**Background**

A company that runs robotics workshops in schools needs a small wheeled teaching robot. Learners from eight years up assemble it, program it and drive it on tables and smooth floors. The company owns the robots, takes them apart after each course and pays for the repairs. The maker is a small laser-cutting workshop. It cuts flat sheet up to 3 mm thick, and has one assembler and no moulding tools.

**Goals**

- 300 robots a year, for about 40 dollars in parts each and no more than 500 dollars of tooling in all.
- Drives at 0.2 m/s or more on fresh cells.
- Turns on the spot within a 180 mm circle.
- Notices an obstacle ahead before touching it.
- Runs 1.27 hours on one set of shop-bought cells, at 6 V nominal and 2 W on average.
- Carries 1.2 N of add-ons on top.
- A child can stop it with one slap of the hand.
- Any broken body part or motor can be changed with a screwdriver in 15 minutes.

**Constraints**

- Fits a storage tray compartment of 110 x 110 mm, 85 mm high.
- No more than 250 g with cells.
- Withstands a 50 N hand pressing on top.
- The off control withstands 50 N pushed, pulled or pressed down.
- A wheel held still at full power does no damage.
- Programmed with the Arduino tools over the company's USB mini-B leads, whose plug boots measure up to 11 x 9 mm.
- The USB socket survives an 8 kV contact discharge (IEC 61000-4-2).
- Used indoors, in dry rooms.

# The design

## What small hands do to it

Driving loads are tiny; hands set the strength. There are four cases:

- 50 N on the lid, which also reaches the wheels and the rear support
- 50 N on the off control, in three directions
- a wheel held at full power
- a sudden reversal with 1.2 N on top

## Choosing the layout and the body

| Choice | Taken | Rejected, and why |
|---|---|---|
| Running gear | Two driven wheels and a ball castor | Steered axle: with a 58 mm wheelbase and 30 degrees of lock, the rear axle's middle runs on a 100 mm radius, so the circle exceeds 200 mm. Four driven wheels: about 46 g more, which passes 250 g. |
| Body | Laser-cut 3 mm MDF | Moulded shell: a 3,000 dollar mould adds 10 dollars to each of the first 300 robots and breaks the tooling limit. Acrylic: brittle at nut slots. Plywood: dearer. |
| Corners | Finger joints, M2 screws, nuts in slots | Glue: a broken plate could not be changed. |
| Sensing | Ultrasonic ranger | Bumper: it must touch first. |

Opposite wheel speeds turn the robot about the middle of its axle. The farthest corner is 77 mm from there, so it needs a 154 mm circle.

## Packing the box

Four AAA cells in a flat holder give 6 V. The holder is 50 mm wide; with 2 mm of room each side and two 3 mm walls, the box is 60 mm wide.

The height is a stack: floor 3, board plate 3, spacers 15, board 1.6, header and plug 15.9, bent leads 4.5, holder 12.5 and lid 3 mm. That is 58.5 mm, so the box is 60 mm high. The 15 mm spacers lift the board 3.3 mm clear of the motors, so it can lie over them. The box is 90 mm long.

## Corners that come apart

Each finger has 0.2 mm of play. Sixteen M2 x 8 screws pass through the lid, floor and ends into nuts in the side plates' edges. A screw on the middle of a 3 mm edge would leave only 0.4 mm of wood outside its 2.2 mm hole. The screws therefore sit 0.4 mm further in, which leaves 0.8 mm.

A 50 N hand on the lid bends it over the 54 mm between the sides: 50 x 54 / 4 = 675 N mm. If a 40 mm strip takes it all, the stress is 675 / 60 = 11 MPa. Thin MDF should bear at least 23 MPa.

## Driving with bought gearmotors

Each wheel has a DC gearmotor in a 9 g micro-servo case, turning at 100 rpm at 5 V. On a 51 mm tyre that is 0.27 m/s.

- **Need:** reversing from full speed in 0.3 s takes 1.8 m/s². With the add-ons the robot is 0.33 kg, so this takes 0.59 N, or 0.0075 N m a wheel.
- **Given:** 0.196 N m at stall. The motor should bear a quarter of that, 0.05 N m, in lasting use, but its fuse holds only 0.2 A. With 0.11 A running free and 0.78 A at stall, that leaves 0.196 x 0.09 / 0.67 = 0.026 N m, still over three times the need.
- **Grip:** with all the weight on the wheels and friction of 0.8, the tyres slip at 0.033 N m each. A wall therefore cannot stall the motors; a hand can.
- **Bearing:** the wheel hangs on the motor's own output. A hand on the lid's edge above the axle puts 50 x 70 / 80 = 44 N on one wheel, 4.7 mm outside the gear tower. On the 4.3 mm spline root that is 207 / 7.7 = 27 MPa, which acetal bears, as it yields at some 60 MPa.

## A wheel from three discs

Discs of 49, 45 and 49 mm form a groove for an O-ring, which stands 1 mm proud as the tyre. A stock servo horn lies in a cut-out of the middle disc and drives it by its arms. At stall each long arm pushes with 196 / (2 x 16) = 6 N. A 1.5 mm nylon spacer fills the room between horn and outer disc. Two M2 x 12 screws clamp the discs, and wave washers keep the nuts tight as the MDF shrinks.

## Off with a slap

The slide switch is on the board, deep in the box. A switch on the lid would need more leads, and its pins would take the slap. Instead, an MDF key runs across the box with an eye round the knob. Pushed in is off.

The key moves 2.5 mm between stops on the two side plates, so the plates take the 50 N. The eye has 0.4 mm of play each way, so the key stops before the switch's end and the detent finishes the travel. The ring is on the right side, where reversing into a wall cannot push it.

A thumb on the pulled-out ring acts 11 mm outside the side plate: 550 N mm. The highest stress is just behind the key's head, where the bar narrows to 16 mm: 427 / 24 = 18 MPa.

## Electronics that forgive

The board has an 8-bit microcontroller, two MOSFET bridges and a USB chip. I expect used cells to sag to 3 V at a sudden reversal, so a boost converter feeds the 5 V regulator. A suppressor array sits behind the USB socket. A 1.5 A resettable fuse guards cells and leads against a short on the board. It would let a held motor's 0.78 A pass for ever, so each motor has a resettable fuse of its own between bridge and header. This holds 0.2 A, and a motor runs free on 0.11 A. It trips at 0.46 A. The motor has 5 / 0.65 = 7.7 ohm and the fuse 2.5 ohm at most, so a held motor on 6 V draws at least 6 / 10.2 = 0.59 A. The battery plug has 2 mm pitch and fits no other header.

Ten leads run inside: two from the battery, four from the motors and four from the ranger. None crosses a moving joint. The battery leads hang in loops, so the lid can be turned over while plugged in.

## Pieces, materials and processes

| Pieces | Material | Process |
|---|---|---|
| Six box plates, board plate, key, key guide | MDF 3 mm | Laser; through-cuts only |
| Six wheel discs | MDF 3 mm | Laser |
| Controller | FR4, two layers | Etched, placed, soldered |
| Gearmotors | ABS, acetal | Bought |
| Horns, nylon spacers | PA6 | Bought |
| Tyres, O-ring 43 x 3 | NBR | Bought |
| Castor, 12 mm ball | ABS, acetal | Bought |
| Ranger, holder, cells, switch, plugs, motor fuses | various | Bought |
| Hex spacers | Brass | Bought |
| Screws, nuts, washers | Zinc-plated steel | Bought |

At 300 a year the laser needs no tooling, and a changed hole pattern costs only a new file.

## Building and repairing

1. Bolt the board plate and castor to the floor.
2. Add the left side with its motor, then the controller.
3. Lower the key and its guide, then pass the right side over the ring.
4. Fit the face with the ranger, then the rear, which holds the guide down.
5. Plug in the leads and close the lid.
6. Push on the wheels and drive one centre screw into each.

For a motor change, the wheel, the lid and the side plate come off. New cells mean undoing four lid screws.

## Check against the brief

| Target | Verdict |
|---|---|
| 110 x 110 x 85 mm | Met: 96.1 long, 92.8 wide, 75.8 high, over tyres and screws |
| 250 g | 210 g estimated; to be weighed |
| 0.2 m/s | 0.27 m/s unloaded at 5 V; to be tested |
| 180 mm circle | Met: 154 mm |
| Notices obstacles | To be tested |
| 6 V, 2 W | Met on paper: 0.3 A x 6 V = 1.8 W |
| 1.27 hours | To be tested |
| 1.2 N on top | To be tested: programs must take 0.3 s over a reversal. That asks 0.18 g; I estimate that it tips forward at 0.38 g. The cell holder covers the strap slots and the 3 mm spare holes, so a strapped pack must replace it. |
| 50 N on top | To be tested: by calculation the lid sees 11 MPa, the floor over the castor 15 MPa and the spline 27 MPa, but the gearmotor has no rated side load |
| 50 N on the off control | To be tested: the key sees 18 of 23 MPa, a thin margin, and a push or pull ends on a side plate that only the grip of its eight screws holds |
| One slap stops it | To be tested: pushing the key in cuts the supply, but the ring ends 2 mm inside the wheel's outer face, so the hand must land behind the wheel. If children miss it, the ring must stand further out. |
| Wheel held still | To be tested: wheel and mounting hold. The horn's arms see 6 x 12.5 / 6.9 = 11 MPa, of some 40 for PA6, and each motor screw presses the MDF with 196 / 27.4 = 7 N, or 1.2 of some 10 MPa. On 6 V a held motor draws at least 0.59 A through its own fuse, which trips at 0.46 A. Below 0.46 x 10.2 = 4.7 V the fuse may not trip, and up to 1.6 W then heats the motor. Before any robot goes to a school, a test on fresh and used cells must show that a held motor takes no harm and that a reversal trips no fuse; otherwise the motor fuses must change. |
| USB boot 11 x 9 mm | To be tested: the 12 x 10 mm window leaves 0.5 mm at each side, but under 0.1 mm at the corners of a square-cornered boot |
| Arduino tools | To be tested: the USB chip is there, but no upload has been shown |
| 8 kV | To be tested |
| Repair in 15 minutes | Screws and nuts, no glue; time to be tested. Only fingers hold the twelve nuts of wheels, castor, board plate, ranger and cell holder; if a screwdriver alone won't do, these need captive nuts. |
| 40 dollars, 500 of tooling | Not costed; all parts must be priced before release. Laser-cut MDF, stock servo parts and an O-ring tyre serve it. |

These weak spots remain. The wheel discs clear the floor by 1 mm and the castor cup by 3 mm, so carpet is out. The ranger's own socket is not keyed, and turned round it reverses the ranger's supply; a keyed connector must replace it. Damp swells MDF, which suits the dry rooms of the brief only. A hard press outside the triangle of tyres and castor, as on the lid's front edge or the key's ring, tips the robot. That stays open: supports must reach out under both places, or the company must be asked whether it may tip.

design.py (build123d, millimetres) builds the pieces and their assembly, and ends with product, the parts list, where each made piece names the folder of its shop programs. Its other words: bodies: what moves as one, the first standing still; joins: how the copies of a body hold; joints: a tree, each at 0 in the pose drawn; holds_by: the pair that keeps a setting, or hand, or load; stops: copies that meet at the end of a range; followers: pushed along until they touch; rolls: how it runs on the floor; cables: drawn only; order: each copy with the way it comes from, and how far; show: about six seconds of the product at work; slack: loose by nature, but captive; along: threaded on before the wire is fixed; pushed: stays until it is moved on; carries: the load of its use; yearly: how many are made in a year; spec: the ratings, loads, sizes and flows of such a product; drives: what moves each axis. Part 1 of 2:

FILE: design.py
"""A two-wheeled teaching robot in a finger-jointed box of laser-cut MDF.

x runs across the robot toward its own left, y from the face to the rear, z up from the floor.
Heights named ..._H are measured from the underside of the box.
"""

from math import cos, radians, sin, sqrt

from build123d import *


# Box
SHEET = 3
WIDTH, HEIGHT, LENGTH = 60, 60, 90
PLAY = 0.2  # of each finger in its gap
FIT = 0.3  # of a moulded part in a cut opening
SLIDE_PLAY = 0.5  # of wood that runs in a cut slot
FINGER_X = WIDTH / 5
FINGER_Y = LENGTH / 7
FINGER_Z = (HEIGHT - 2 * SHEET) / 5
INNER_X = WIDTH / 2 - SHEET

# Screws and nut slots
M2_HOLE, M3_HOLE = 2.2, 3.2
M2_NUT_FLATS, M2_NUT_HIGH = 4, 1.6
M2_WASHER_D, M2_WASHER_HIGH = 5, 0.5  # wave washers keep the wheels' nuts tight as the MDF shrinks
EDGE_WEB = 0.8  # the least that the beam leaves whole, which sets the box screws 0.4 in from the middle of the side plates
EDGE_SCREW_X = WIDTH / 2 - EDGE_WEB - M2_HOLE / 2
LID_SCREW_Y = (FINGER_Y / 2, LENGTH - FINGER_Y / 2)
END_SCREW_H = (HEIGHT / 2 - FINGER_Z, HEIGHT / 2 + FINGER_Z)
NUT_SEAT, NUT_POCKET, NUT_SLOT_END = 5.6, 2.2, 8.8  # inward from the outside of the box
NUT_POCKET_WIDE = M2_NUT_FLATS + 0.1  # the largest nut is pushed in by hand, and the smallest cannot turn

# Face
EYE_D, EYE_PITCH, EYE_H = 16.4, 26, 40
RANGER_SCREWS = ((20.5, 8.5), (-20.5, -8.5))  # from the middle of the eyes
SMILE_R, SMILE_H, SMILE_WIDE, SMILE_START, SMILE_ARC = 19, 32.5, 4.5, 222, 67

# Top
LIGHT_X, LIGHT_Y, LIGHT_D, LIGHT_SCREW_PITCH = 15.5, 20, 5, 14
ROW_X, ROW_Y, ROW_D, ROW_PITCH = 14, 31, 3, 5
TIE_X, TIE_Y, TIE_LONG = 15.5, 48, 13

# Bottom
LED_X, LED_Y, LED_D = 18, 10, 5.2
LINE_Y, LINE_WINDOW, LINE_SCREW_Y = 9, (11, 6), 17
FLOOR_TIE_X, FLOOR_TIE_Y, FLOOR_TIE_LONG = 14, 56, 6
HEAD_ROOM_D = 6.2

# Wheels
DISC_D, MIDDLE_DISC_D, TYRE_CORD = 49, 45, 3
TYRE_D = MIDDLE_DISC_D + 2 * TYRE_CORD
AXLE_Y, AXLE_H, AXLE_Z = 21, 11.5, TYRE_D / 2
FLOOR_GAP = AXLE_Z - AXLE_H
CLAMP_PITCH = 29
WHEEL_ANGLE = {1: 42, -1: -5}  # of the clamp screws from level: left wheel, right wheel
CENTRE_SCREW_LONG = 10  # two diameters of it cut into the plastic output
TOWER_ROOM_D = 19  # the inner disc passes over the motor's gear tower and idler boss

# Horn, the stock cross of SG90 and FS90 servos
HORN_HUB_D, HORN_HIGH, HORN_ARM_THICK, HORN_WEB = 7, 4, 1.5, 1.5  # the web lies on the spline's end
HORN_SPACER = SHEET - HORN_ARM_THICK  # fills the middle disc between the horn and the outer disc
HORN_ARMS = ((16, 5.6, 90), (7, 4, 0))  # tip centre, width at the hub, direction
HORN_TIP_D, HORN_HOLE_D, HORN_HOLE_PITCH = 4, 1.2, 2.5

# Gearmotor in an SG90-size case, measured from the seat of its ears and the axis of its shaft
MOTOR_LONG, MOTOR_WIDE, MOTOR_OFFSET = 23.2, 12.3, 5.3
MOTOR_BASE, MOTOR_TOP, MOTOR_TOWER, MOTOR_TIP = -18.4, 4.3, 8.3, 11.5
MOTOR_SEAMS = (-14.4, -3.5)
EAR_LONG, EAR_THICK, EAR_PITCH = 32.3, 2.5, 27.4  # the case's ends keep the nuts from turning
TOWER_D, IDLER_D, IDLER_X = 11.8, 5.6, 5.9
JOURNAL_D, JOURNAL_LONG = 5.5, 4
SPLINE_D, SPLINE_ROOT_D, SPLINE_TEETH = 4.8, 4.3, 21  # 21-tooth micro-servo spline
MOTOR_LEAD_Z = (-17.1, -15.7)
WHEEL_GAP = MOTOR_TIP + HORN_WEB + HORN_SPACER - 3 * SHEET  # between side plate and inner disc
EAR_X = (MOTOR_OFFSET - EAR_PITCH / 2, MOTOR_OFFSET + EAR_PITCH / 2)

# Castor
CASTOR_Y, CASTOR_PITCH, BALL_D = 79, 20, 12
CASTOR_SPACER, CASTOR_FLANGE, CUP_D, CUP_DEEP = 1, 1.5, 15, 10
CASTOR_SCREWS = ((CASTOR_PITCH / 2, CASTOR_Y), (-CASTOR_PITCH / 2, CASTOR_Y))
BALL_DROP = FLOOR_GAP - CASTOR_SPACER - BALL_D / 2

# Controller and its plate
BOARD_WIDE, BOARD_LONG, BOARD_THICK, BOARD_R, BOARD_Y = 38, 60, 1.6, 2, 56
BOARD_HOLES = ((0, -14), (-3, 14))
MOUNT_WIDE, MOUNT_LONG, MOUNT_Y, MOUNT_R = 40, 48, 62.5, 3
MOUNT_SCREWS = ((16, 46), (-16, 46))  # its front; the castor's screws hold its rear
SPACER_LONG, SPACER_FLATS = 15, 5.5
BOARD_H = 2 * SHEET + SPACER_LONG
BOARD_TOP_Z = FLOOR_GAP + BOARD_H + BOARD_THICK
USB_X, USB_AXIS, USB_WINDOW = -7.5, 2, (12, 10)  # takes the boot of a USB mini-B plug

# Headers and plugs of 2.54 mm pitch; places on the board are x, y and angle
PIN_PITCH, PIN_SQUARE, PIN_HOLE_D, PIN_TAIL, PIN_HIGH = 2.54, 0.64, 1.2, 3.2, 10.5
SOCKET_SQUARE = PIN_SQUARE - 0.02  # the sprung contact grips the pin
HEADER_DEEP, HEADER_BASE, PLUG_DEEP, PLUG_HIGH = 5.8, 3.2, 3.8, 12.7
RANGER_HEADER = (0, -26, 0)
MOTOR_HEADER = {1: (10.5, -26, 0), -1: (-10.5, -26, 0)}
MOTOR_FUSE, MOTOR_FUSE_BACK = (3.2, 1.6, 0.8), 6  # 1206 case, behind the pins of its motor's header
LEAD_D, LEAD_BEND = 1.2, 3.9

# Battery connector, JST PH of 2 mm pitch: its plug fits no other header, and no other plug enters its shroud
BATTERY_HEADER = (0, 5.5, 0)
PH_PITCH, PH_PIN, PH_HOLE_D, PH_TAIL = 2, 0.5, 0.75, 3.4
PH_SHROUD, PH_OFFSET, PH_WALL, PH_FLOOR, PH_MATED = (5.9, 4.5, 6), -0.55, 0.5, 1.5, 8
LOOP_X, LOOP_Y, LOOP_Z, LOOP_R = 23, 49, 24, 6  # middle and bottom of each battery lead's slack

# Slide switch, which lies across the board
SWITCH_AT = (7.5, 16, 90)
SWITCH_WIDE, SWITCH_LONG, SWITCH_HIGH, SWITCH_TRAVEL = 6.7, 12.7, 6.4, 2.5
SWITCH_PIN_PITCH, SWITCH_PIN, SWITCH_HOLE_D = 4.7, (1.2, 0.6), 1.6
KNOB, KNOB_HIGH, SLIDER, SWITCH_ROOF = 4, 5, (4.6, 7, 2), 0.5
KNOB_X = SWITCH_AT[0] + SWITCH_TRAVEL / 2  # switched off

KEY_RING_D, KEY_PROUD, KEY_HOLE_D, KEY_RIM = 22, 10, 6, 3
KEY_HEAD, KEY_BAR = (9, 27), 16
EYE_PLAY = 0.4  # the key stops on the box this far before the switch's end, and the detent snaps the knob home
KEY_LIFT = 1  # above the switch's case
KEY_Y = BOARD_Y + SWITCH_AT[1]
KEY_H = BOARD_H + BOARD_THICK + SWITCH_HIGH + KEY_LIFT
KEY_TIP_X = -WIDTH / 2 - KEY_PROUD

# Guide of the key's inner end
GUIDE_X, GUIDE_FRONT, GUIDE_H, GUIDE_R = 22, 58, 39, 3
GUIDE_TAB, GUIDE_TAB_H = 12, 28

# Ranger, measured forward from the front of its board
CAN_D, CAN_LONG, CAN_PROUD, CAN_MOUTH_D, CAN_LIP = 16, 12, 2, 12.8, 0.5
MESH_PITCH, MESH_WIRE, MESH_THICK = 0.7, 0.2, 0.15
MESH_ANGLES = (-12, -20)
CONE_D, CONE_TOP = 8, 8
CAN_BORE_D, CAN_FLOOR = 14.6, 3
RANGER_BOARD = (45, 20, 1.6)
RANGER_PIN_BACK, JUMPER_LONG = 3.6, 14
RANGER_Y = CAN_LONG - CAN_PROUD

# Cell holder, measured from its back
HOLDER_Y, CELL_PITCH = 54, 12.4
HOLDER_WIDE, HOLDER_LONG, HOLDER_HIGH, HOLDER_FLOOR, HOLDER_WALL = 50, 53, 12.5, 1.2, 1.6
CELL_D, CELL_LONG, CELL_BED_D = 10.3, 44.3, 10.8  # IEC LR03
LIP_GAP, LIP_LONG, LIP_HIGH = 9.6, 14, 9.3
RIVET_HEAD, RIVET_D, STRIP, SPRING_D, SPRING_WIRE = 1, 2, 0.3, 5, 0.5
CELL_X = [(k - 1.5) * CELL_PITCH for k in range(4)]
BED_AXIS = HOLDER_FLOOR + CELL_BED_D / 2
CELL_AXIS = BED_AXIS + (sqrt(CELL_BED_D**2 - LIP_GAP**2) - sqrt(CELL_D**2 - LIP_GAP**2)) / 2  # a cell lies against the lips
CONTACT_Y = HOLDER_LONG / 2 - HOLDER_WALL - RIVET_HEAD
SPRING_SEAT_Y = HOLDER_LONG / 2 - HOLDER_WALL - STRIP
SPRING_FITTED = CONTACT_Y + SPRING_SEAT_Y - CELL_LONG
HOLDER_SCREW_X = CELL_X[-1]
TAG_LONG, HOLDER_SCREW_LONG, COUNTERSUNK_HEAD_D = 4.5, 6, 3.8

SIDES = (1, -1)  # left, right
ON_BASE = (Align.CENTER, Align.CENTER, Align.MIN)
UNDER_TOP = (Align.CENTER, Align.CENTER, Align.MAX)


# ---------------------------------------------------------------- plates of the box
def lid_outline():
    """Top and bottom: x across, y from the face."""
    with BuildSketch() as outline:
        Rectangle(WIDTH, LENGTH, align=(Align.CENTER, Align.MIN))
        with Locations((0, LENGTH / 2)):
            with GridLocations(2 * FINGER_X, LENGTH, 2, 2):
                Rectangle(FINGER_X + PLAY / 2, 2 * SHEET, mode=Mode.SUBTRACT)
            with GridLocations(WIDTH, 2 * FINGER_Y, 2, 3):
                Rectangle(2 * SHEET, FINGER_Y + PLAY / 2, mode=Mode.SUBTRACT)
        with Locations([(side * EDGE_SCREW_X, y) for side in SIDES for y in LID_SCREW_Y]):
            Circle(M2_HOLE / 2, mode=Mode.SUBTRACT)
    return outline.sketch


def end_outline():
    """Face and rear: x across, y up."""
    with BuildSketch() as outline:
        Rectangle(WIDTH, HEIGHT, align=(Align.CENTER, Align.MIN))
        with Locations((0, HEIGHT / 2)):
            with GridLocations(2 * FINGER_X, HEIGHT, 3, 2):
                Rectangle(FINGER_X + PLAY / 2, 2 * SHEET, mode=Mode.SUBTRACT)
            with GridLocations(WIDTH, 2 * FINGER_Z, 2, 3):
                Rectangle(2 * SHEET, FINGER_Z + PLAY / 2, mode=Mode.SUBTRACT)
        with Locations([(side * EDGE_SCREW_X, h) for side in SIDES for h in END_SCREW_H]):
            Circle(M2_HOLE / 2, mode=Mode.SUBTRACT)
    return outline.sketch


def make_face_plate():
    with BuildPart() as plate:
        with BuildSketch():
            add(end_outline())
            with Locations((0, EYE_H)):
                with GridLocations(EYE_PITCH, 0, 2, 1):
                    Circle(EYE_D / 2, mode=Mode.SUBTRACT)
                with Locations(*RANGER_SCREWS):
                    Circle(M2_HOLE / 2, mode=Mode.SUBTRACT)
            with BuildLine(mode=Mode.PRIVATE):
                smile = CenterArc((0, SMILE_H), SMILE_R, SMILE_START, SMILE_ARC)
            SlotArc(smile, SMILE_WIDE, mode=Mode.SUBTRACT)
        extrude(amount=SHEET)
    return plate.part


def make_rear_plate():
    with BuildPart() as plate:
        with BuildSketch():
            add(end_outline())
            with Locations((USB_X, BOARD_H + BOARD_THICK + USB_AXIS)):
                RectangleRounded(*USB_WINDOW, 1.5, mode=Mode.SUBTRACT)  # USB window
            with Locations((GUIDE_X, GUIDE_TAB_H)):  # mortise of the key guide
                Rectangle(SHEET + PLAY, GUIDE_TAB + PLAY, mode=Mode.SUBTRACT)
        extrude(amount=SHEET)
    return plate.part


def make_top_plate():
    with BuildPart() as plate:
        with BuildSketch():
            add(lid_outline())
            for side in SIDES:
                with Locations((side * LIGHT_X, LIGHT_Y)):  # seat of a light sensor
                    Circle(LIGHT_D / 2, mode=Mode.SUBTRACT)
                    with GridLocations(LIGHT_SCREW_PITCH, 0, 2, 1):
                        Circle(M2_HOLE / 2, mode=Mode.SUBTRACT)
                with Locations((side * ROW_X, ROW_Y)), GridLocations(ROW_PITCH, 0, 3, 1):  # spare holes for add-ons
                    Circle(ROW_D / 2, mode=Mode.SUBTRACT)
                with Locations((side * TIE_X, TIE_Y)):  # strap of an outside pack, which replaces the cell holder
                    SlotOverall(TIE_LONG, SHEET, mode=Mode.SUBTRACT)
                with Locations((side * HOLDER_SCREW_X, HOLDER_Y)):
                    Circle(M2_HOLE / 2, mode=Mode.SUBTRACT)
        extrude(amount=SHEET)
    return plate.part


def make_bottom_plate():
    with BuildPart() as plate:
        with BuildSketch():
            add(lid_outline())
            with Locations((0, LED_Y)), GridLocations(2 * LED_X, 0, 2, 1):
                Circle(LED_D / 2, mode=Mode.SUBTRACT)
            with Locations((0, LINE_Y)):  # window and screw of a line sensor
                RectangleRounded(*LINE_WINDOW, 1.5, mode=Mode.SUBTRACT)
            with Locations((0, LINE_SCREW_Y)):
                Circle(M3_HOLE / 2, mode=Mode.SUBTRACT)
            with Locations((0, FLOOR_TIE_Y)), GridLocations(2 * FLOOR_TIE_X, 0, 2, 1):
                SlotOverall(FLOOR_TIE_LONG, SHEET, rotation=90, mode=Mode.SUBTRACT)
            with Locations((0, BOARD_Y)), Locations(*BOARD_HOLES):  # room for the heads under the hex spacers
                Circle(HEAD_ROOM_D / 2, mode=Mode.SUBTRACT)
            with Locations(*MOUNT_SCREWS, *CASTOR_SCREWS):
                Circle(M2_HOLE / 2, mode=Mode.SUBTRACT)
            with Locations((GUIDE_X, KEY_Y)):  # mortise of the key guide
                Rectangle(SHEET + PLAY, GUIDE_TAB + PLAY, mode=Mode.SUBTRACT)
        extrude(amount=SHEET)
    return plate.part


def side_outline():
    """Both sides: x from the face, y up."""
    nut_slots = [
        *[Location((y, h), angle) for y in LID_SCREW_Y for h, angle in ((0, 90), (HEIGHT, -90))],
        *[Location((y, h), angle) for h in END_SCREW_H for y, angle in ((0, 0), (LENGTH, 180))],
    ]
    with BuildSketch() as outline:
        Rectangle(LENGTH, HEIGHT, align=Align.MIN)
        with Locations((LENGTH / 2, HEIGHT / 2)):
            with GridLocations(2 * FINGER_Y, HEIGHT, 4, 2):
                Rectangle(FINGER_Y + PLAY / 2, 2 * SHEET, mode=Mode.SUBTRACT)
            with GridLocations(LENGTH, 2 * FINGER_Z, 2, 2):
                Rectangle(2 * SHEET, FINGER_Z + PLAY / 2, mode=Mode.SUBTRACT)
        with Locations(*nut_slots):  # each takes an M2 x 8 screw and an ISO 4032 M2 nut
            Rectangle(NUT_SLOT_END, M2_HOLE, align=(Align.MIN, Align.CENTER), mode=Mode.SUBTRACT)
            with Locations((NUT_SEAT + NUT_POCKET / 2, 0)):
                Rectangle(NUT_POCKET, NUT_POCKET_WIDE, mode=Mode.SUBTRACT)
        with Locations((AXLE_Y + MOTOR_OFFSET, AXLE_H)):  # window and ear holes of a 9 g micro-servo case
            Rectangle(MOTOR_LONG + FIT, MOTOR_WIDE + FIT, mode=Mode.SUBTRACT)
            with GridLocations(EAR_PITCH, 0, 2, 1):
                Circle(M2_HOLE / 2, mode=Mode.SUBTRACT)
    return outline.sketch


def make_side_plate():
    """The left side. The key's end stops on it when it is pushed in."""
    with BuildPart() as plate:
        extrude(side_outline(), SHEET)
    return plate.part


def make_key_side_plate():
    """The right side. It guides the key's ring, and the key's head stops on it when it is pulled."""
    with BuildPart() as plate:
        with BuildSketch():
            add(side_outline())
            with Locations((KEY_Y, KEY_H + SHEET / 2)):
                Rectangle(KEY_RING_D + SLIDE_PLAY, SHEET + SLIDE_PLAY, mode=Mode.SUBTRACT)
        extrude(amount=SHEET)
    return plate.part


def make_board_plate():
    """Carries the controller; another controller takes another such plate."""
    with BuildPart() as plate:
        with BuildSketch():
            with Locations((0, MOUNT_Y)):
                RectangleRounded(MOUNT_WIDE, MOUNT_LONG, MOUNT_R)
            with Locations((0, BOARD_Y)), Locations(*BOARD_HOLES):
                Circle(M3_HOLE / 2, mode=Mode.SUBTRACT)
            with Locations(*MOUNT_SCREWS, *CASTOR_SCREWS):
                Circle(M2_HOLE / 2, mode=Mode.SUBTRACT)
            with Locations((0, FLOOR_TIE_Y)), GridLocations(2 * FLOOR_TIE_X, 0, 2, 1):
                SlotOverall(FLOOR_TIE_LONG, SHEET, rotation=90, mode=Mode.SUBTRACT)
        extrude(amount=SHEET)
    return plate.part


def make_switch_key():
    """A bar across the box, with an eye round the switch's knob. Pulled out is on. The side plates take every push and pull, and its two slots every side load."""
    ring_x, shoulder_x = KEY_TIP_X + KEY_RING_D / 2, -INNER_X + SWITCH_TRAVEL
    from_left = (Align.MIN, Align.CENTER)
    with BuildPart() as key:
        with BuildSketch() as outline:
            with Locations((ring_x, 0)):
                Circle(KEY_RING_D / 2)
                Rectangle(shoulder_x - ring_x, KEY_RING_D, align=from_left)
            with Locations((shoulder_x, 0)):
                Rectangle(*KEY_HEAD, align=from_left)
                Rectangle(INNER_X - shoulder_x, KEY_BAR, align=from_left)
            fillet(outline.vertices().group_by(Axis.X)[-2], 2)
            chamfer(outline.vertices().group_by(Axis.X)[-1], 0.8)
            with Locations((KEY_TIP_X + KEY_RIM + KEY_HOLE_D / 2, 0)):
                Circle(KEY_HOLE_D / 2, mode=Mode.SUBTRACT)
            with Locations((KNOB_X, 0)):
                Rectangle(KNOB + 2 * EYE_PLAY, KNOB + 2 * EYE_PLAY + SLIDE_PLAY, mode=Mode.SUBTRACT)
        extrude(amount=SHEET)
    return key.part


def make_key_guide():
    """Stands in the bottom plate and is held down by the rear plate; x from the face, y up."""
    with BuildPart() as guide:
        with BuildSketch() as outline:
            with Locations((GUIDE_FRONT, SHEET)):
                Rectangle(LENGTH - SHEET - GUIDE_FRONT, GUIDE_H - SHEET, align=Align.MIN)
            fillet(outline.vertices().group_by(Axis.Y)[-1].sort_by(Axis.X)[0], GUIDE_R)
            with Locations((KEY_Y, SHEET / 2)):
                Rectangle(GUIDE_TAB, SHEET)
            with Locations((LENGTH - SHEET / 2, GUIDE_TAB_H)):
                Rectangle(SHEET, GUIDE_TAB)
            chamfer(outline.vertices().group_by(Axis.Y)[0] + outline.vertices().group_by(Axis.X)[-1], 0.5)
            with Locations((KEY_Y, KEY_H + SHEET / 2)):
                Rectangle(KEY_BAR + SLIDE_PLAY, SHEET + SLIDE_PLAY, mode=Mode.SUBTRACT)
        extrude(amount=SHEET)
    return guide.part


# ---------------------------------------------------------------- wheel
def wheel_blank(diameter):
    with BuildSketch() as blank:
        Circle(diameter / 2)
        with GridLocations(CLAMP_PITCH, 0, 2, 1):
            Circle(M2_HOLE / 2, mode=Mode.SUBTRACT)
    return blank.sketch


def horn_outline(play=0.0):
    """A cross with two long and two short arms."""
    with BuildSketch() as outline:
        Circle((HORN_HUB_D + play) / 2)
        for tip, root, direction in HORN_ARMS:
            with PolarLocations(0, 2, direction):
                near, far = (root + play) / 2, (HORN_TIP_D + play) / 2
                Polygon((0, -near), (tip, -far), (tip, far), (0, near), align=None)
            with PolarLocations(tip, 2, direction):
                Circle(far)
    return outline.sketch


def make_outer_disc():
    with BuildPart() as disc:
        with BuildSketch():
            add(wheel_blank(DISC_D))
            Circle(M2_HOLE / 2, mode=Mode.SUBTRACT)
        extrude(amount=SHEET)
    return disc.part


def make_middle_disc():
    with BuildPart() as disc:
        with BuildSketch():
            add(wheel_blank(MIDDLE_DISC_D))
            add(horn_outline(FIT), mode=Mode.SUBTRACT)  # centres on the horn, whose arms drive this disc and its tyre, past the screws
        extrude(amount=SHEET)
    return disc.part


def make_inner_disc():
    with BuildPart() as disc:
        with BuildSketch():
            add(wheel_blank(DISC_D))
            Circle(TOWER_ROOM_D / 2, mode=Mode.SUBTRACT)  # the horn's long arms lie on the face round it
        extrude(amount=SHEET)
    return disc.part


def make_tyre():
    with BuildPart() as tyre:
        Torus((MIDDLE_DISC_D + TYRE_CORD) / 2, TYRE_CORD / 2)
    return tyre.part


def spline_outline():
    radii = (SPLINE_D / 2, SPLINE_ROOT_D / 2) * SPLINE_TEETH
    step = radians(180 / SPLINE_TEETH)
    with BuildSketch() as outline:
        Polygon(*[(r * cos(k * step), r * sin(k * step)) for k, r in enumerate(radii)], align=None)
    return outline.sketch


def make_horn():
    """Its flat side is z = 0."""
    with BuildPart() as horn:
        extrude(horn_outline(), -HORN_ARM_THICK)
        Cylinder(HORN_HUB_D / 2, HORN_HIGH, align=UNDER_TOP)
        extrude(Pos(Z=-HORN_WEB) * spline_outline(), -HORN_HIGH, mode=Mode.SUBTRACT)
        Hole(M2_HOLE / 2)
        for tip, _, direction in HORN_ARMS:
            for k in range(int((tip - HORN_HUB_D / 2) / HORN_HOLE_PITCH)):
                with PolarLocations(tip - k * HORN_HOLE_PITCH, 2, direction):
                    Hole(HORN_HOLE_D / 2)
    return horn.part


# ---------------------------------------------------------------- gearmotor and castor
def make_motor_case():
    """Base cover, middle case and gear cover with its ears; the shaft is the z axis."""
    with BuildPart() as case:
        with BuildSketch(Plane.XY.offset(MOTOR_BASE)), Locations((MOTOR_OFFSET, 0)):
            RectangleRounded(MOTOR_LONG, MOTOR_WIDE, 0.6)
        extrude(amount=MOTOR_TOP - MOTOR_BASE)
        with BuildSketch(*[Plane.XY.offset(z) for z in MOTOR_SEAMS]), Locations((MOTOR_OFFSET, 0)):
            Rectangle(MOTOR_LONG + 1, MOTOR_WIDE + 1)
            RectangleRounded(MOTOR_LONG - 0.4, MOTOR_WIDE - 0.4, 0.4, mode=Mode.SUBTRACT)
        extrude(amount=0.2, mode=Mode.SUBTRACT)
        with BuildSketch(), Locations((MOTOR_OFFSET, 0)):
            RectangleRounded(EAR_LONG, MOTOR_WIDE, 0.6)
            with PolarLocations(EAR_PITCH / 2, 2):
                Circle(M2_HOLE / 2, mode=Mode.SUBTRACT)
                Rectangle(EAR_LONG - EAR_PITCH, 1.1, align=(Align.MIN, Align.CENTER), mode=Mode.SUBTRACT)
        extrude(amount=-EAR_THICK)
        with BuildSketch(Plane.XY.offset(MOTOR_TOP)):
            Circle(TOWER_D / 2)
            SlotCenterPoint((IDLER_X / 2, 0), (IDLER_X, 0), IDLER_D)
        extrude(amount=MOTOR_TOWER - MOTOR_TOP)
        with Locations((0, 0, MOTOR_TOWER)):
            Hole(JOURNAL_D / 2 + 0.04, JOURNAL_LONG)
        with Locations((MOTOR_OFFSET, 0, MOTOR_BASE)), GridLocations(MOTOR_LONG - 3.6, MOTOR_WIDE - 3.6, 2, 2):
            Cylinder(1.1, 0.4, align=ON_BASE, mode=Mode.SUBTRACT)  # over the heads of the case screws
    return case.part


def make_motor_output():
    with BuildPart() as output:
        with Locations((0, 0, MOTOR_TOWER)):
            Cylinder(JOURNAL_D / 2, JOURNAL_LONG, align=UNDER_TOP)
        extrude(Pos(Z=MOTOR_TOWER) * spline_outline(), MOTOR_TIP - MOTOR_TOWER)
        with Locations((0, 0, MOTOR_TIP)):
            Hole(0.8, 6)  # pilot for the centre screw
    return output.part


def make_castor_cup():
    """The top of its flange is z = 0."""
    with BuildPart() as cup:
        with BuildSketch():
            SlotCenterToCenter(CASTOR_PITCH, 6)
            with GridLocations(CASTOR_PITCH, 0, 2, 1):
                Circle(M2_HOLE / 2, mode=Mode.SUBTRACT)
        extrude(amount=-CASTOR_FLANGE)
        Cylinder(CUP_D / 2, CUP_DEEP, align=UNDER_TOP)
        chamfer(cup.edges().sort_by(Axis.Z)[0], 1)
        with Locations((0, 0, -BALL_DROP)):
            Sphere(BALL_D / 2 + 0.04, mode=Mode.SUBTRACT)
            Box(1, CUP_D + 1, CUP_DEEP - 2, mode=Mode.SUBTRACT)  # lets the cup open for the ball
    return cup.part


def make_castor_ball():
    with BuildPart() as ball:
        Sphere(BALL_D / 2)
    return ball.part


# ---------------------------------------------------------------- controller
def pin_row(ways):
    return [(k - (ways - 1) / 2) * PIN_PITCH for k in range(ways)]


def on_board(x, y, angle=0):
    return Location((x, y), angle)


def make_controller():
    """The bare board, with the holes of its screws, its four plugged headers and the switch."""
    headers = [(RANGER_HEADER, 4), *[(MOTOR_HEADER[side], 2) for side in SIDES]]
    with BuildPart() as board:
        with BuildSketch():
            RectangleRounded(BOARD_WIDE, BOARD_LONG, BOARD_R)
            with Locations(*BOARD_HOLES):
                Circle(M3_HOLE / 2, mode=Mode.SUBTRACT)
            for place, ways in headers:
                with Locations(on_board(*place)), GridLocations(PIN_PITCH, 0, ways, 1):
                    Circle(PIN_HOLE_D / 2, mode=Mode.SUBTRACT)
            with Locations(on_board(*BATTERY_HEADER)), GridLocations(PH_PITCH, 0, 2, 1):
                Circle(PH_HOLE_D / 2, mode=Mode.SUBTRACT)
            with Locations(on_board(*SWITCH_AT)), GridLocations(0, SWITCH_PIN_PITCH, 1, 3):
                Circle(SWITCH_HOLE_D / 2, mode=Mode.SUBTRACT)
        extrude(amount=BOARD_THICK)
    return board.part


def make_motor_fuse():
    with BuildPart() as fuse:
        Box(*MOTOR_FUSE, align=ON_BASE)
    return fuse.part


def make_header(ways):
    """KK 254 type: the wall behind its pins lets the plug on one way only."""
    with BuildPart() as header:
        Box(ways * PIN_PITCH, HEADER_DEEP, HEADER_BASE, align=ON_BASE)
        with Locations((0, -(HEADER_DEEP + PLUG_DEEP) / 4, 0)):
            Box((ways - 1) * PIN_PITCH, (HEADER_DEEP - PLUG_DEEP) / 2, PIN_HIGH + 1, align=ON_BASE)
        with Locations((0, 0, -PIN_TAIL)), GridLocations(PIN_PITCH, 0, ways, 1):
            Box(PIN_SQUARE, PIN_SQUARE, PIN_TAIL + PIN_HIGH, align=ON_BASE)
    return header.part


def socket_housing(ways, deep, high, ribs):
    with BuildPart() as plug:
        Box(ways * PIN_PITCH, deep, high, align=ON_BASE)
        if ribs:
            with Locations((0, -deep / 2, 0)), GridLocations(ways * PIN_PITCH - 0.9, 0, 2, 1):
                Box(0.9, 1.6, high - 3, align=ON_BASE)
        with GridLocations(PIN_PITCH, 0, ways, 1):
            Box(SOCKET_SQUARE, SOCKET_SQUARE, PIN_HIGH - HEADER_BASE + 0.5, align=ON_BASE, mode=Mode.SUBTRACT)
        with Locations((0, 0, high)), GridLocations(PIN_PITCH, 0, ways, 1):
            Hole(LEAD_D / 2 + 0.2, 2)
    return plug.part


def make_plug(ways):
    return socket_housing(ways, PLUG_DEEP, PLUG_HIGH, ribs=True)


def make_jumper_socket():
    return socket_housing(4, PIN_PITCH, JUMPER_LONG, ribs=False)


def make_battery_header():
    """JST B2B-PH-K: the slot in its shroud lets the plug in one way only."""
    wide, deep, high = PH_SHROUD
    with BuildPart() as header:
        with Locations((0, PH_OFFSET, 0)):
            Box(wide, deep, high, align=ON_BASE)
        with Locations((0, PH_OFFSET, PH_FLOOR)):
            Box(wide - 2 * PH_WALL, deep - 2 * PH_WALL, high, align=ON_BASE, mode=Mode.SUBTRACT)
            with Locations((0, deep / 2, 0)):
                Box(1, 2 * PH_WALL, high, align=ON_BASE, mode=Mode.SUBTRACT)
        with Locations((0, 0, -PH_TAIL)), GridLocations(PH_PITCH, 0, 2, 1):
            Box(PH_PIN, PH_PIN, PH_TAIL + high - 0.5, align=ON_BASE)
    return header.part


def make_battery_plug():
    """JST PHR-2; z = 0 is the floor of the shroud."""
    wide, deep, high = PH_SHROUD
    with BuildPart() as plug:
        with Locations((0, PH_OFFSET, 0)):
            Box(wide - 2 * PH_WALL - 0.1, deep - 2 * PH_WALL - 0.1, PH_MATED - PH_FLOOR, align=ON_BASE)
            with Locations((0, deep / 2 - PH_WALL, 0)):
                Box(0.8, 2 * PH_WALL, high, align=ON_BASE)
        with Locations((0, PH_OFFSET, PH_MATED - PH_FLOOR)):
            Box(wide - 0.1, deep, 1, align=UNDER_TOP)
        with GridLocations(PH_PITCH, 0, 2, 1):
            Box(PH_PIN - 0.02, PH_PIN - 0.02, high - PH_FLOOR - 0.2, align=ON_BASE, mode=Mode.SUBTRACT)
        with Locations((0, 0, PH_MATED - PH_FLOOR)), GridLocations(PH_PITCH, 0, 2, 1):
            Hole(LEAD_D / 2 + 0.1, 1.5)
    return plug.part


def make_switch_body():
    with BuildPart() as body:
        Box(SWITCH_WIDE, SWITCH_LONG, SWITCH_HIGH, align=ON_BASE)
        with Locations((0, 0, SWITCH_HIGH - SWITCH_ROOF + 0.04)):
            Box(SLIDER[0] + 0.08, SLIDER[1] + SWITCH_TRAVEL, SLIDER[2] + 0.04, align=UNDER_TOP, mode=Mode.SUBTRACT)
        with Locations((0, 0, SWITCH_HIGH)):
            Box(KNOB + 0.1, KNOB + SWITCH_TRAVEL, SWITCH_ROOF, align=UNDER_TOP, mode=Mode.SUBTRACT)
        with GridLocations(0, SWITCH_PIN_PITCH, 1, 3):
            Box(*SWITCH_PIN, PIN_TAIL, align=UNDER_TOP)
    return body.part


def make_switch_slider():
    with BuildPart() as slider:
        with Locations((0, 0, SWITCH_HIGH - SWITCH_ROOF)):
            Box(*SLIDER, align=UNDER_TOP)
            Box(KNOB, KNOB, KNOB_HIGH + SWITCH_ROOF, align=ON_BASE)
        chamfer(slider.edges().group_by(Axis.Z)[-1], 0.4)
    return slider.part


# ---------------------------------------------------------------- ranger
def make_ranger_board():
    """HC-SR04: y up, z forward; crystal in front, three chips and an angled header behind."""
    wide, high, thick = RANGER_BOARD
    with BuildPart() as board:
        Box(wide, high, thick, align=UNDER_TOP)
        with Locations(*[(x, side * y) for x, y in RANGER_SCREWS for side in SIDES]):
            Hole(M2_HOLE / 2)
        with BuildSketch(), Locations((0, 7)):
            SlotOverall(10, 4)
        extrude(amount=3.5)
        with Locations((0, 1.5, -thick)), GridLocations(EYE_PITCH / 2, 0, 3, 1):
            Box(4, 9, 1.5, align=UNDER_TOP)
        with Locations((0, (PIN_PITCH - high) / 2, -thick)):
            Box(4 * PIN_PITCH, PIN_PITCH, RANGER_PIN_BACK + PIN_PITCH / 2, align=UNDER_TOP)
        with Locations((0, -high / 2, -thick - RANGER_PIN_BACK)), GridLocations(PIN_PITCH, 0, 4, 1):
            Box(PIN_SQUARE, 6, PIN_SQUARE, align=(Align.CENTER, Align.MAX, Align.CENTER))
    return board.part


def make_ranger_can():
    with BuildPart() as can:
        Cylinder(CAN_D / 2, CAN_LONG, align=ON_BASE)
        fillet(can.edges().sort_by(Axis.Z)[-1], 0.6)
        with Locations((0, 0, CAN_FLOOR)):
            Cylinder(CAN_BORE_D / 2, CAN_LONG - CAN_LIP - CAN_FLOOR, align=ON_BASE, mode=Mode.SUBTRACT)
            Cylinder(CAN_MOUTH_D / 2, CAN_LONG, align=ON_BASE, mode=Mode.SUBTRACT)
    return can.part


def make_ranger_mesh():
    """The wire screen under the can's lip, on its black liner."""
    count = int(CAN_MOUTH_D / MESH_PITCH) + 1
    top = CAN_LONG - CAN_LIP
    with BuildPart() as mesh:
        with BuildSketch(Plane.XY.offset(top)):
            Circle(CAN_BORE_D / 2)
            openings = [at for at in GridLocations(MESH_PITCH, MESH_PITCH, count, count).local_locations if at.position.length < CAN_MOUTH_D / 2]
            with Locations(*openings):
                Rectangle(MESH_PITCH - MESH_WIRE, MESH_PITCH - MESH_WIRE, mode=Mode.SUBTRACT)
        extrude(amount=-MESH_THICK)
        with BuildSketch(Plane.XY.offset(CAN_FLOOR)):
            Circle(CAN_BORE_D / 2)
            Circle(CAN_BORE_D / 2 - 0.4, mode=Mode.SUBTRACT)
        extrude(amount=top - MESH_THICK - CAN_FLOOR)
        with Locations((0, 0, CAN_FLOOR)):
            Cylinder(CAN_BORE_D / 2, 1, align=ON_BASE)
    return mesh.part


def make_ranger_cone():
    """The piezo disc's resonator, seen through the screen."""
    foot = CAN_FLOOR + 1
    with BuildPart() as cone:
        with BuildSketch(Plane.XZ):
            Polygon((0, foot), (CONE_D / 4, foot), (CONE_D / 4, CONE_TOP - 2), (CONE_D / 2, CONE_TOP - 0.4), (CONE_D / 2, CONE_TOP), (0, CONE_TOP - 1.8), align=None)
        revolve(axis=Axis.Z)
    return cone.part


# ---------------------------------------------------------------- cells and holder
def make_holder():
    inside = HOLDER_LONG - 2 * HOLDER_WALL
    with BuildPart() as holder:
        Box(HOLDER_WIDE, HOLDER_LONG, HOLDER_HIGH, align=ON_BASE)
        with Locations((0, 0, LIP_HIGH)):
            Box(HOLDER_WIDE, inside, HOLDER_HIGH, align=ON_BASE, mode=Mode.SUBTRACT)
        with Locations((0, 0, CELL_AXIS)), GridLocations(CELL_PITCH, 0, 4, 1):
            Cylinder(RIVET_D / 2, HOLDER_LONG, rotation=(90, 0, 0), mode=Mode.SUBTRACT)
        with Locations((0, 0, BED_AXIS)), GridLocations(CELL_PITCH, 0, 4, 1):
            Cylinder(CELL_BED_D / 2, inside, rotation=(90, 0, 0), mode=Mode.SUBTRACT)
            Box(LIP_GAP, inside, HOLDER_HIGH, align=ON_BASE, mode=Mode.SUBTRACT)
            with GridLocations(0, (inside + LIP_LONG) / 2, 1, 2):
                Box(CELL_BED_D, (inside - LIP_LONG) / 2, HOLDER_HIGH, align=ON_BASE, mode=Mode.SUBTRACT)
        with Locations((0, 0, HOLDER_FLOOR)), GridLocations(2 * HOLDER_SCREW_X, 0, 2, 1):
            CounterSinkHole(M2_HOLE / 2, COUNTERSUNK_HEAD_D / 2, counter_sink_angle=90)
    return holder.part


def make_holder_rivet():
    """z = 0 is the inside of the holder's end wall."""
    with BuildPart() as rivet:
        Cylinder(SPRING_D / 2, STRIP, align=ON_BASE)
        Cylinder(SPRING_D / 2 - SPRING_WIRE + 0.01, RIVET_HEAD, align=ON_BASE)  # a plus contact, or the spigot of a spring
        Cylinder(RIVET_D / 2, HOLDER_WALL + STRIP, align=UNDER_TOP)
        with Locations((0, 0, -HOLDER_WALL - STRIP)):
            Cylinder(RIVET_D * 0.8, STRIP, align=UNDER_TOP)
    return rivet.part


def make_holder_link():
    with BuildPart() as link:
        with BuildSketch():
            SlotCenterToCenter(CELL_PITCH, 4)
            with GridLocations(CELL_PITCH, 0, 2, 1):
                Circle(RIVET_D / 2, mode=Mode.SUBTRACT)
        extrude(amount=STRIP)
    return link.part


def make_holder_tag():
    with BuildPart() as tag:
        with BuildSketch():
            Circle(2)
            Rectangle(2, TAG_LONG, align=(Align.CENTER, Align.MIN))
            Circle(RIVET_D / 2, mode=Mode.SUBTRACT)
        extrude(amount=STRIP)
    return tag.part


def make_holder_spring():
    with BuildPart() as spring:
        Cylinder(SPRING_D / 2, SPRING_FITTED, align=ON_BASE)
        Hole(SPRING_D / 2 - SPRING_WIRE)
    return spring.part


def make_cell():
    with BuildPart() as cell:
        Cylinder(CELL_D / 2, CELL_LONG - 1.2, align=ON_BASE)
        chamfer(cell.edges().filter_by(GeomType.CIRCLE), 0.4)
        Cylinder(1.85, CELL_LONG, align=ON_BASE)
    return cell.part


# ---------------------------------------------------------------- fasteners
def cross_recess(d, top):
    with BuildPart() as recess:
        with BuildSketch(Plane.XZ, Plane.YZ):
            Polygon((-0.55 * d, top), (-0.15 * d, top - 0.6 * d), (0.15 * d, top - 0.6 * d), (0.55 * d, top), align=None)
        extrude(amount=0.13 * d, both=True)
    return recess.part


def make_pan_screw(d, length):
    head_d, head_high = {2: (4, 1.6), 3: (5.6, 2.4)}[d]
    with BuildPart() as screw:
        Cylinder(head_d / 2, head_high, align=ON_BASE)
        fillet(screw.edges().sort_by(Axis.Z)[-1], 0.55 * head_high)
        Cylinder(d / 2, length, align=UNDER_TOP)
        chamfer(screw.edges().sort_by(Axis.Z)[0], 0.12 * d)
        add(cross_recess(d, head_high), mode=Mode.SUBTRACT)
    return screw.part


def make_centre_screw():
    with BuildPart() as screw:
        Cylinder(2, 1.9, align=ON_BASE)
        fillet(screw.edges().sort_by(Axis.Z)[-1], 0.9)
        Cylinder(2.9, 0.5, align=ON_BASE)
        Cylinder(1, CENTRE_SCREW_LONG, align=UNDER_TOP)
        chamfer(screw.edges().sort_by(Axis.Z)[0], 0.4)
        add(cross_recess(2, 1.9), mode=Mode.SUBTRACT)
    return screw.part


def make_countersunk_screw():
    with BuildPart() as screw:
        Cone(1, COUNTERSUNK_HEAD_D / 2, COUNTERSUNK_HEAD_D / 2 - 1, align=UNDER_TOP)
        Cylinder(1, HOLDER_SCREW_LONG, align=UNDER_TOP)
        chamfer(screw.edges().sort_by(Axis.Z)[0], 0.2)
        add(cross_recess(2, 0), mode=Mode.SUBTRACT)
    return screw.part


def make_nut():
    with BuildPart() as nut:
        Cylinder(2.35, M2_NUT_HIGH, align=ON_BASE)
        chamfer(nut.edges().filter_by(GeomType.CIRCLE), 0.3)
        with BuildSketch():
            RegularPolygon(M2_NUT_FLATS / 2, 6, major_radius=False)
            Circle(1, mode=Mode.SUBTRACT)
        extrude(amount=M2_NUT_HIGH, mode=Mode.INTERSECT)
    return nut.part


def make_wave_washer():
    """DIN 137, as it lies pressed flat."""
    with BuildPart() as washer:
        Cylinder(M2_WASHER_D / 2, M2_WASHER_HIGH, align=ON_BASE)
        Hole(M2_HOLE / 2)
    return washer.part


def make_hex_spacer():
    with BuildPart() as spacer:
        with BuildSketch():
            RegularPolygon(SPACER_FLATS / 2, 6, major_radius=False)
            Circle(1.5, mode=Mode.SUBTRACT)
        extrude(amount=SPACER_LONG)
    return spacer.part


def make_sleeve(length, outside=4, bore=M2_HOLE):
    with BuildPart() as sleeve:
        Cylinder(outside / 2, length, align=ON_BASE)
        Hole(bore / 2)
    return sleeve.part


# ---------------------------------------------------------------- places
UP, DOWN, FRONT, REAR = (0, 0, 1), (0, 0, -1), (0, -1, 0), (0, 1, 0)
TOP_Z = FLOOR_GAP + HEIGHT


def at(x, y, z, axis=UP, x_dir=(1, 0, 0)):
    return Location(Plane((x, y, z), x_dir, axis))


def outward(side):
    return (side, 0, 0)

motor_at = {side: at(side * INNER_X, AXLE_Y, AXLE_Z, outward(side), REAR) for side in SIDES}
shaft_at = {side: motor_at[side] * Rot(Z=WHEEL_ANGLE[side]) for side in SIDES}
wheel_at = {side: shaft_at[side] * Pos(Z=SHEET + WHEEL_GAP) for side in SIDES}
clamp_at = [wheel_at[side] * Pos(X=end * CLAMP_PITCH / 2) for side in SIDES for end in SIDES]
ear_at = [motor_at[side] * Pos(X=x) for side in SIDES for x in EAR_X]
TURN_OVER = Rot(X=180)

# The sixteen screws of the box, four to a plate, the left pair first
box_screw_at = [
    *[at(side * EDGE_SCREW_X, y, FLOOR_GAP, DOWN) for side in SIDES for y in LID_SCREW_Y],
    *[at(side * EDGE_SCREW_X, 0, FLOOR_GAP + h, FRONT) for side in SIDES for h in END_SCREW_H],
    *[at(side * EDGE_SCREW_X, LENGTH, FLOOR_GAP + h, REAR) for side in SIDES for h in END_SCREW_H],
    *[at(side * EDGE_SCREW_X, y, TOP_Z, UP) for side in SIDES for y in LID_SCREW_Y],
]
ranger_at = at(0, RANGER_Y, FLOOR_GAP + EYE_H, FRONT)
eye_at = [ranger_at * Pos(X=side * EYE_PITCH / 2) for side in SIDES]
ranger_screw_at = [ranger_at * Pos(x, y) for x, y in RANGER_SCREWS]
jumper_at = at(0, RANGER_Y + RANGER_BOARD[2] + RANGER_PIN_BACK, FLOOR_GAP + EYE_H - RANGER_BOARD[1] / 2, DOWN)
castor_screw_at = [Pos(x, y, FLOOR_GAP) for x, y in CASTOR_SCREWS]
mount_screw_at = [Pos(x, y, FLOOR_GAP) for x, y in MOUNT_SCREWS]
spacer_at = [Pos(x, BOARD_Y + y, FLOOR_GAP + 2 * SHEET) for x, y in BOARD_HOLES]
board_top = Pos(0, BOARD_Y, BOARD_TOP_Z)
ranger_header_at = board_top * on_board(*RANGER_HEADER)
header_at = [board_top * on_board(*MOTOR_HEADER[side]) for side in SIDES]
battery_header_at = board_top * on_board(*BATTERY_HEADER)
switch_at = board_top * on_board(*SWITCH_AT)
KEY_Z = FLOOR_GAP + KEY_H
holder_at = Pos(0, HOLDER_Y, TOP_Z - SHEET) * Rot(Y=180)
CELL_Z = TOP_Z - SHEET - CELL_AXIS
cell_ways = list(zip(CELL_X, (-1, 1, -1, 1)))  # 1: plus pole to the rear
link_places = [(-CELL_PITCH, 1), (0, -1), (CELL_PITCH, 1)]


if __name__ == "__main__":
    nut, washer, cell = make_nut(), make_wave_washer(), make_cell()
    m2x8, m2x12, m2x14, m3x5, m3x8 = (make_pan_screw(*size) for size in ((2, 8), (2, 12), (2, 14), (3, 5), (3, 8)))
    outer_disc, middle_disc, inner_disc = make_outer_disc(), make_middle_disc(), make_inner_disc()
    tyre, horn, horn_spacer, centre_screw = make_tyre(), make_horn(), make_sleeve(HORN_SPACER, HORN_HUB_D, M3_HOLE), make_centre_screw()
    motor_case, motor_output = make_motor_case(), make_motor_output()
    can, mesh, cone = make_ranger_can(), make_ranger_mesh(), make_ranger_cone()
    ranger_sleeve, castor_spacer, hex_spacer = make_sleeve(RANGER_Y - SHEET), make_sleeve(CASTOR_SPACER), make_hex_spacer()
    header, plug, motor_fuse, holder_screw = make_header(2), make_plug(2), make_motor_fuse(), make_countersunk_screw()
    rivet, link, tag, spring = make_holder_rivet(), make_holder_link(), make_holder_tag(), make_holder_spring()

    assembly = Compound(children=[
        Pos(Z=FLOOR_GAP) * make_bottom_plate(),  # Bottom plate-1
        Pos(Z=TOP_Z - SHEET) * make_top_plate(),  # Top plate-1
        at(0, SHEET, FLOOR_GAP, FRONT) * make_face_plate(),  # Face plate-1
        at(0, LENGTH, FLOOR_GAP, FRONT) * make_rear_plate(),  # Rear plate-1
        at(INNER_X, 0, FLOOR_GAP, outward(1), REAR) * make_side_plate(),  # Side plate-1
        at(-WIDTH / 2, 0, FLOOR_GAP, outward(1), REAR) * make_key_side_plate(),  # Key side plate-1
        *[place * m2x8 for place in box_screw_at],  # Box screw
        *[place * Pos(Z=-NUT_SEAT) * TURN_OVER * nut for place in box_screw_at],  # Box nut
        *[motor_at[side] * motor_case for side in SIDES],  # Gearmotor case
        *[shaft_at[side] * motor_output for side in SIDES],  # Gearmotor output
        *[place * Pos(Z=SHEET) * m2x8 for place in ear_at],  # Motor screw
        *[place * Pos(Z=-EAR_THICK) * Rot(180, 0, 90) * nut for place in ear_at],  # Motor nut
        *[wheel_at[side] * inner_disc for side in SIDES],  # Inner disc
        *[wheel_at[side] * Pos(Z=SHEET) * middle_disc for side in SIDES],  # Middle disc
        *[wheel_at[side] * Pos(Z=2 * SHEET) * outer_disc for side in SIDES],  # Outer disc
        *[wheel_at[side] * Pos(Z=1.5 * SHEET) * tyre for side in SIDES],  # Tyre
        *[shaft_at[side] * Pos(Z=MOTOR_TIP + HORN_WEB) * horn for side in SIDES],  # Horn
        *[shaft_at[side] * Pos(Z=MOTOR_TIP + HORN_WEB) * horn_spacer for side in SIDES],  # Horn spacer
        *[wheel_at[side] * Pos(Z=3 * SHEET) * centre_screw for side in SIDES],  # Centre screw
        *[place * Pos(Z=3 * SHEET) * m2x12 for place in clamp_at],  # Wheel screw
        *[place * TURN_OVER * washer for place in clamp_at],  # Wheel washer
        *[place * Pos(Z=-M2_WASHER_HIGH) * TURN_OVER * nut for place in clamp_at],  # Wheel nut
        Pos(0, CASTOR_Y, FLOOR_GAP - CASTOR_SPACER) * make_castor_cup(),  # Castor cup-1
        Pos(0, CASTOR_Y, BALL_D / 2) * make_castor_ball(),  # Castor ball-1
        *[place * TURN_OVER * castor_spacer for place in castor_screw_at],  # Castor spacer
        *[place * Pos(Z=-CASTOR_SPACER - CASTOR_FLANGE) * TURN_OVER * m2x12 for place in castor_screw_at],  # Castor screw
        *[place * Pos(Z=2 * SHEET) * nut for place in castor_screw_at],  # Castor nut
        Pos(Z=FLOOR_GAP + SHEET) * make_board_plate(),  # Board plate-1
        *[place * TURN_OVER * m2x8 for place in mount_screw_at],  # Mount screw
        *[place * Pos(Z=2 * SHEET) * nut for place in mount_screw_at],  # Mount nut
        *[place * hex_spacer for place in spacer_at],  # Hex spacer
        *[place * Pos(Z=-SHEET) * TURN_OVER * m3x8 for place in spacer_at],  # Spacer screw
        *[place * Pos(Z=SPACER_LONG + BOARD_THICK) * m3x5 for place in spacer_at],  # Board screw
        board_top * Pos(Z=-BOARD_THICK) * make_controller(),  # Controller-1
        *[place * header for place in header_at],  # Two way header
        *[place * Pos(Z=HEADER_BASE) * plug for place in header_at],  # Two way plug
        *[place * Pos(Y=MOTOR_FUSE_BACK) * motor_fuse for place in header_at],  # Motor fuse
        ranger_header_at * make_header(4),  # Four way header-1
        ranger_header_at * Pos(Z=HEADER_BASE) * make_plug(4),  # Four way plug-1
        battery_header_at * make_battery_header(),  # Battery header-1
        battery_header_at * Pos(Z=PH_FLOOR) * make_battery_plug(),  # Battery plug-1
        switch_at * make_switch_body(),  # Slide switch-1
        switch_at * Pos(Y=-SWITCH_TRAVEL / 2) * make_switch_slider(),  # Switch slider-1
        Pos(0, KEY_Y, KEY_Z) * make_switch_key(),  # Switch key-1
        at(GUIDE_X - SHEET / 2, 0, FLOOR_GAP, outward(1), REAR) * make_key_guide(),  # Key guide-1
        ranger_at * make_ranger_board(),  # Ranger board-1
        *[place * can for place in eye_at],  # Ranger can
        *[place * Rot(Z=angle) * mesh for place, angle in zip(eye_at, MESH_ANGLES)],  # Ranger mesh
        *[place * cone for place in eye_at],  # Ranger cone
        *[place * ranger_sleeve for place in ranger_screw_at],  # Ranger sleeve
        *[place * Pos(Z=RANGER_Y) * m2x14 for place in ranger_screw_at],  # Ranger screw
        *[place * Pos(Z=-RANGER_BOARD[2]) * TURN_OVER * nut for place in ranger_screw_at],  # Ranger nut
        jumper_at * make_jumper_socket(),  # Jumper socket-1
        holder_at * make_holder(),  # Cell holder-1
        *[at(x, HOLDER_Y + end * (CONTACT_Y + RIVET_HEAD), CELL_Z, (0, -end, 0)) * rivet for x in CELL_X for end in SIDES],  # Holder rivet
        *[at(x, HOLDER_Y + end * HOLDER_LONG / 2, CELL_Z, (0, end, 0)) * link for x, end in link_places],  # Holder link
        *[at(side * CELL_X[-1], HOLDER_Y - HOLDER_LONG / 2, CELL_Z, FRONT, outward(-1)) * tag for side in SIDES],  # Holder tag
        *[at(x, HOLDER_Y - way * SPRING_SEAT_Y, CELL_Z, (0, way, 0)) * spring for x, way in cell_ways],  # Holder spring
        *[at(x, HOLDER_Y + way * (CONTACT_Y - CELL_LONG), CELL_Z, (0, way, 0)) * cell for x, way in cell_ways],  # Cell
        *[holder_at * Pos(side * HOLDER_SCREW_X, 0, HOLDER_FLOOR) * holder_screw for side in SIDES],  # Holder screw
        *[Pos(side * HOLDER_SCREW_X, HOLDER_Y, TOP_Z) * nut for side in SIDES],  # Holder nut
    ])


# ---------------------------------------------------------------- leads
PLUG_TOP_Z = BOARD_TOP_Z + HEADER_BASE + PLUG_HIGH
ARCH_Z = PLUG_TOP_Z + LEAD_BEND


def lead(colour, *points):
    return {"d": LEAD_D, "finish": f"{colour} plastic", "through": [["chassis", list(place), list(way)] for place, way in points]}


def into_front_plug(x, y):
    """Up in front of the board, over, and down into a plug."""
    return [((x, y - 2 * LEAD_BEND, PLUG_TOP_Z), UP), ((x, y - LEAD_BEND, ARCH_Z), REAR), ((x, y, PLUG_TOP_Z), DOWN)]


def ranger_lead(colour, x):
    y, z = jumper_at.position.Y, jumper_at.position.Z - JUMPER_LONG
    return lead(colour, ((x, y, z), DOWN), ((x, y + LEAD_BEND, z - LEAD_BEND), REAR), ((x, y + 2 * LEAD_BEND, z), UP),
                *into_front_plug(x, BOARD_Y + RANGER_HEADER[1]))


def motor_lead(colour, side, pin):
    x, y = side * (INNER_X + MOTOR_LEAD_Z[pin]), AXLE_Y + MOTOR_OFFSET - MOTOR_LONG / 2
    plug_x, plug_y = MOTOR_HEADER[side][0] + side * pin_row(2)[pin], BOARD_Y + MOTOR_HEADER[side][1]
    bend = LEAD_BEND + 0.6
    return lead(colour, ((x, y, AXLE_Z), FRONT), ((x, y - bend, AXLE_Z + bend), UP), ((x, y, AXLE_Z + 2 * bend), REAR),
                ((plug_x, plug_y - 2 * LEAD_BEND, AXLE_Z + 4 * bend), UP), *into_front_plug(plug_x, plug_y))


def battery_lead(colour, side):
    """It hangs in a loop beside the board, in front of the key, so that the top can be lifted and turned over with the plug still in."""
    x, y, z = side * CELL_X[-1], HOLDER_Y - HOLDER_LONG / 2 - STRIP - LEAD_D / 2, CELL_Z - TAG_LONG + 1
    plug_x, plug_y, plug_z = BATTERY_HEADER[0] + side * PH_PITCH / 2, BOARD_Y + BATTERY_HEADER[1], BOARD_TOP_Z + PH_MATED
    loop_x, down_y, up_y, inward = side * LOOP_X, LOOP_Y - LOOP_R, LOOP_Y + LOOP_R, outward(-side)
    return lead(colour, ((x, y, z), DOWN), ((loop_x, (y + down_y) / 2, plug_z), REAR), ((loop_x, down_y, LOOP_Z + LOOP_R), DOWN),
                ((loop_x, LOOP_Y, LOOP_Z), REAR), ((loop_x, up_y, LOOP_Z + LOOP_R), UP), ((loop_x, up_y, plug_z), UP),
                ((loop_x - side * LEAD_BEND, up_y, plug_z + LEAD_BEND), inward), ((plug_x + side * LEAD_BEND, plug_y, plug_z + LEAD_BEND), inward),
                ((plug_x, plug_y, plug_z), DOWN))


# ---------------------------------------------------------------- product
def copies(name, *numbers):
    return [f"{name}-{n}" for n in numbers]


def put(names, way=None, travel=20, **more):
    step = {"put": [names] if isinstance(names, str) else names}
    return {**step, "from": list(way), "travel": travel, **more} if way else {**step, **more}


def box_fixing(first, way):
    """Four nuts into their slots from the sides, then four screws."""
    return [put(copies("Box nut", first, first + 1), outward(1), 10), put(copies("Box nut", first + 2, first + 3), outward(-1), 10),
            put(copies("Box screw", *range(first, first + 4)), way, 12)]


def pair(name, n):
    """The two copies on the left (1) or on the right (2)."""
    return copies(name, 2 * n - 1, 2 * n)


def side_fixing(n, side):
    """The two nuts and screws that hold one side to the bottom."""
    return [put(pair("Box nut", n), outward(side), 10), put(pair("Box screw", n), DOWN, 12)]


def side_group(name, plate, n, side):
    return {"group": name, "steps": [
        put(plate), put([f"Gearmotor case-{n}", f"Gearmotor output-{n}"], outward(-side)),
        put(pair("Motor screw", n), outward(side), 12), put(pair("Motor nut", n), outward(-side))]}


def wheel_group(name, n, side):
    return {"group": name, "steps": [
        put(f"Outer disc-{n}"), put(pair("Wheel screw", n), outward(side)), put(f"Middle disc-{n}", outward(-side)),
        put(f"Horn spacer-{n}", outward(-side)), put(f"Horn-{n}", outward(-side)), put(f"Inner disc-{n}", outward(-side)),
        put(pair("Wheel washer", n), outward(-side)), put(pair("Wheel nut", n), outward(-side)), put(f"Tyre-{n}", outward(side))]}


def wheel_body(n):
    return [f"{name}-{n}" for name in ("Gearmotor output", "Horn", "Horn spacer", "Inner disc", "Middle disc", "Outer disc", "Tyre", "Centre screw")] + \
        pair("Wheel screw", n) + pair("Wheel washer", n) + pair("Wheel nut", n)


def mdf(folder):
    return {"folder": folder, "material": "MDF", "finish": "MDF"}


def plated(size):
    return {"bought": size, "finish": "zinc steel"}


GEARMOTOR = "DC gearmotor in 9 g micro-servo case, endless, 3-6 V, 100 rpm, 0.11 A free and 0.65 A stalled at 5 V, 0.196 N m at 6 V"
CASTOR = "ball castor 12 mm"
RANGER = "HC-SR04 ultrasonic ranger 5 V 15 mA"
HOLDER = "4 x AAA cell holder with leads, 6 V, contact springs of 8 mm free length"
SWITCH = "slide switch SS12D10-G5 SPDT 2 A with detent"
RANGER_PARTS = ["Ranger board-1", *[f"Ranger {part}-{n}" for part in ("can", "mesh", "cone") for n in (1, 2)]]
HOLDER_PARTS = ["Cell holder-1", *copies("Holder rivet", *range(1, 9)), *copies("Holder link", 1, 2, 3), *copies("Holder tag", 1, 2), *copies("Holder spring", 1, 2, 3, 4)]
HEADERS = [*copies("Two way header", 1, 2), "Four way header-1", "Battery header-1"]
PLUGS = [*copies("Two way plug", 1, 2), "Four way plug-1", "Battery plug-1"]
STALL_TORQUE, RUNNING_TORQUE, WHEEL_RPM = 0.196, 0.05, 100  # of the motor alone; its fuse holds 0.2 A, which gives 0.026 N m for lasting use
PULL, PUSH = outward(-1), outward(1)  # of the key

product = {
    "name": "Laser-cut wheeled robot",
    "yearly": 300,
    "pieces": {
        "Bottom plate": mdf("bottom_plate"),
        "Top plate": mdf("top_plate"),
        "Face plate": mdf("face_plate"),
        "Rear plate": mdf("rear_plate"),
        "Side plate": mdf("side_plate"),
        "Key side plate": mdf("key_side_plate"),
        "Board plate": mdf("board_plate"),
        "Switch key": mdf("switch_key"),
        "Key guide": mdf("key_guide"),
        "Outer disc": mdf("outer_disc"),
        "Middle disc": mdf("middle_disc"),
        "Inner disc": mdf("inner_disc"),
        "Controller": {"folder": "controller", "material": "FR4", "finish": "green"},
        "Gearmotor case": {"bought": GEARMOTOR, "material": "ABS", "finish": "black plastic", "grams": 8.7},
        "Gearmotor output": {"bought": GEARMOTOR, "material": "acetal (POM)", "finish": "white plastic", "grams": 0.4},
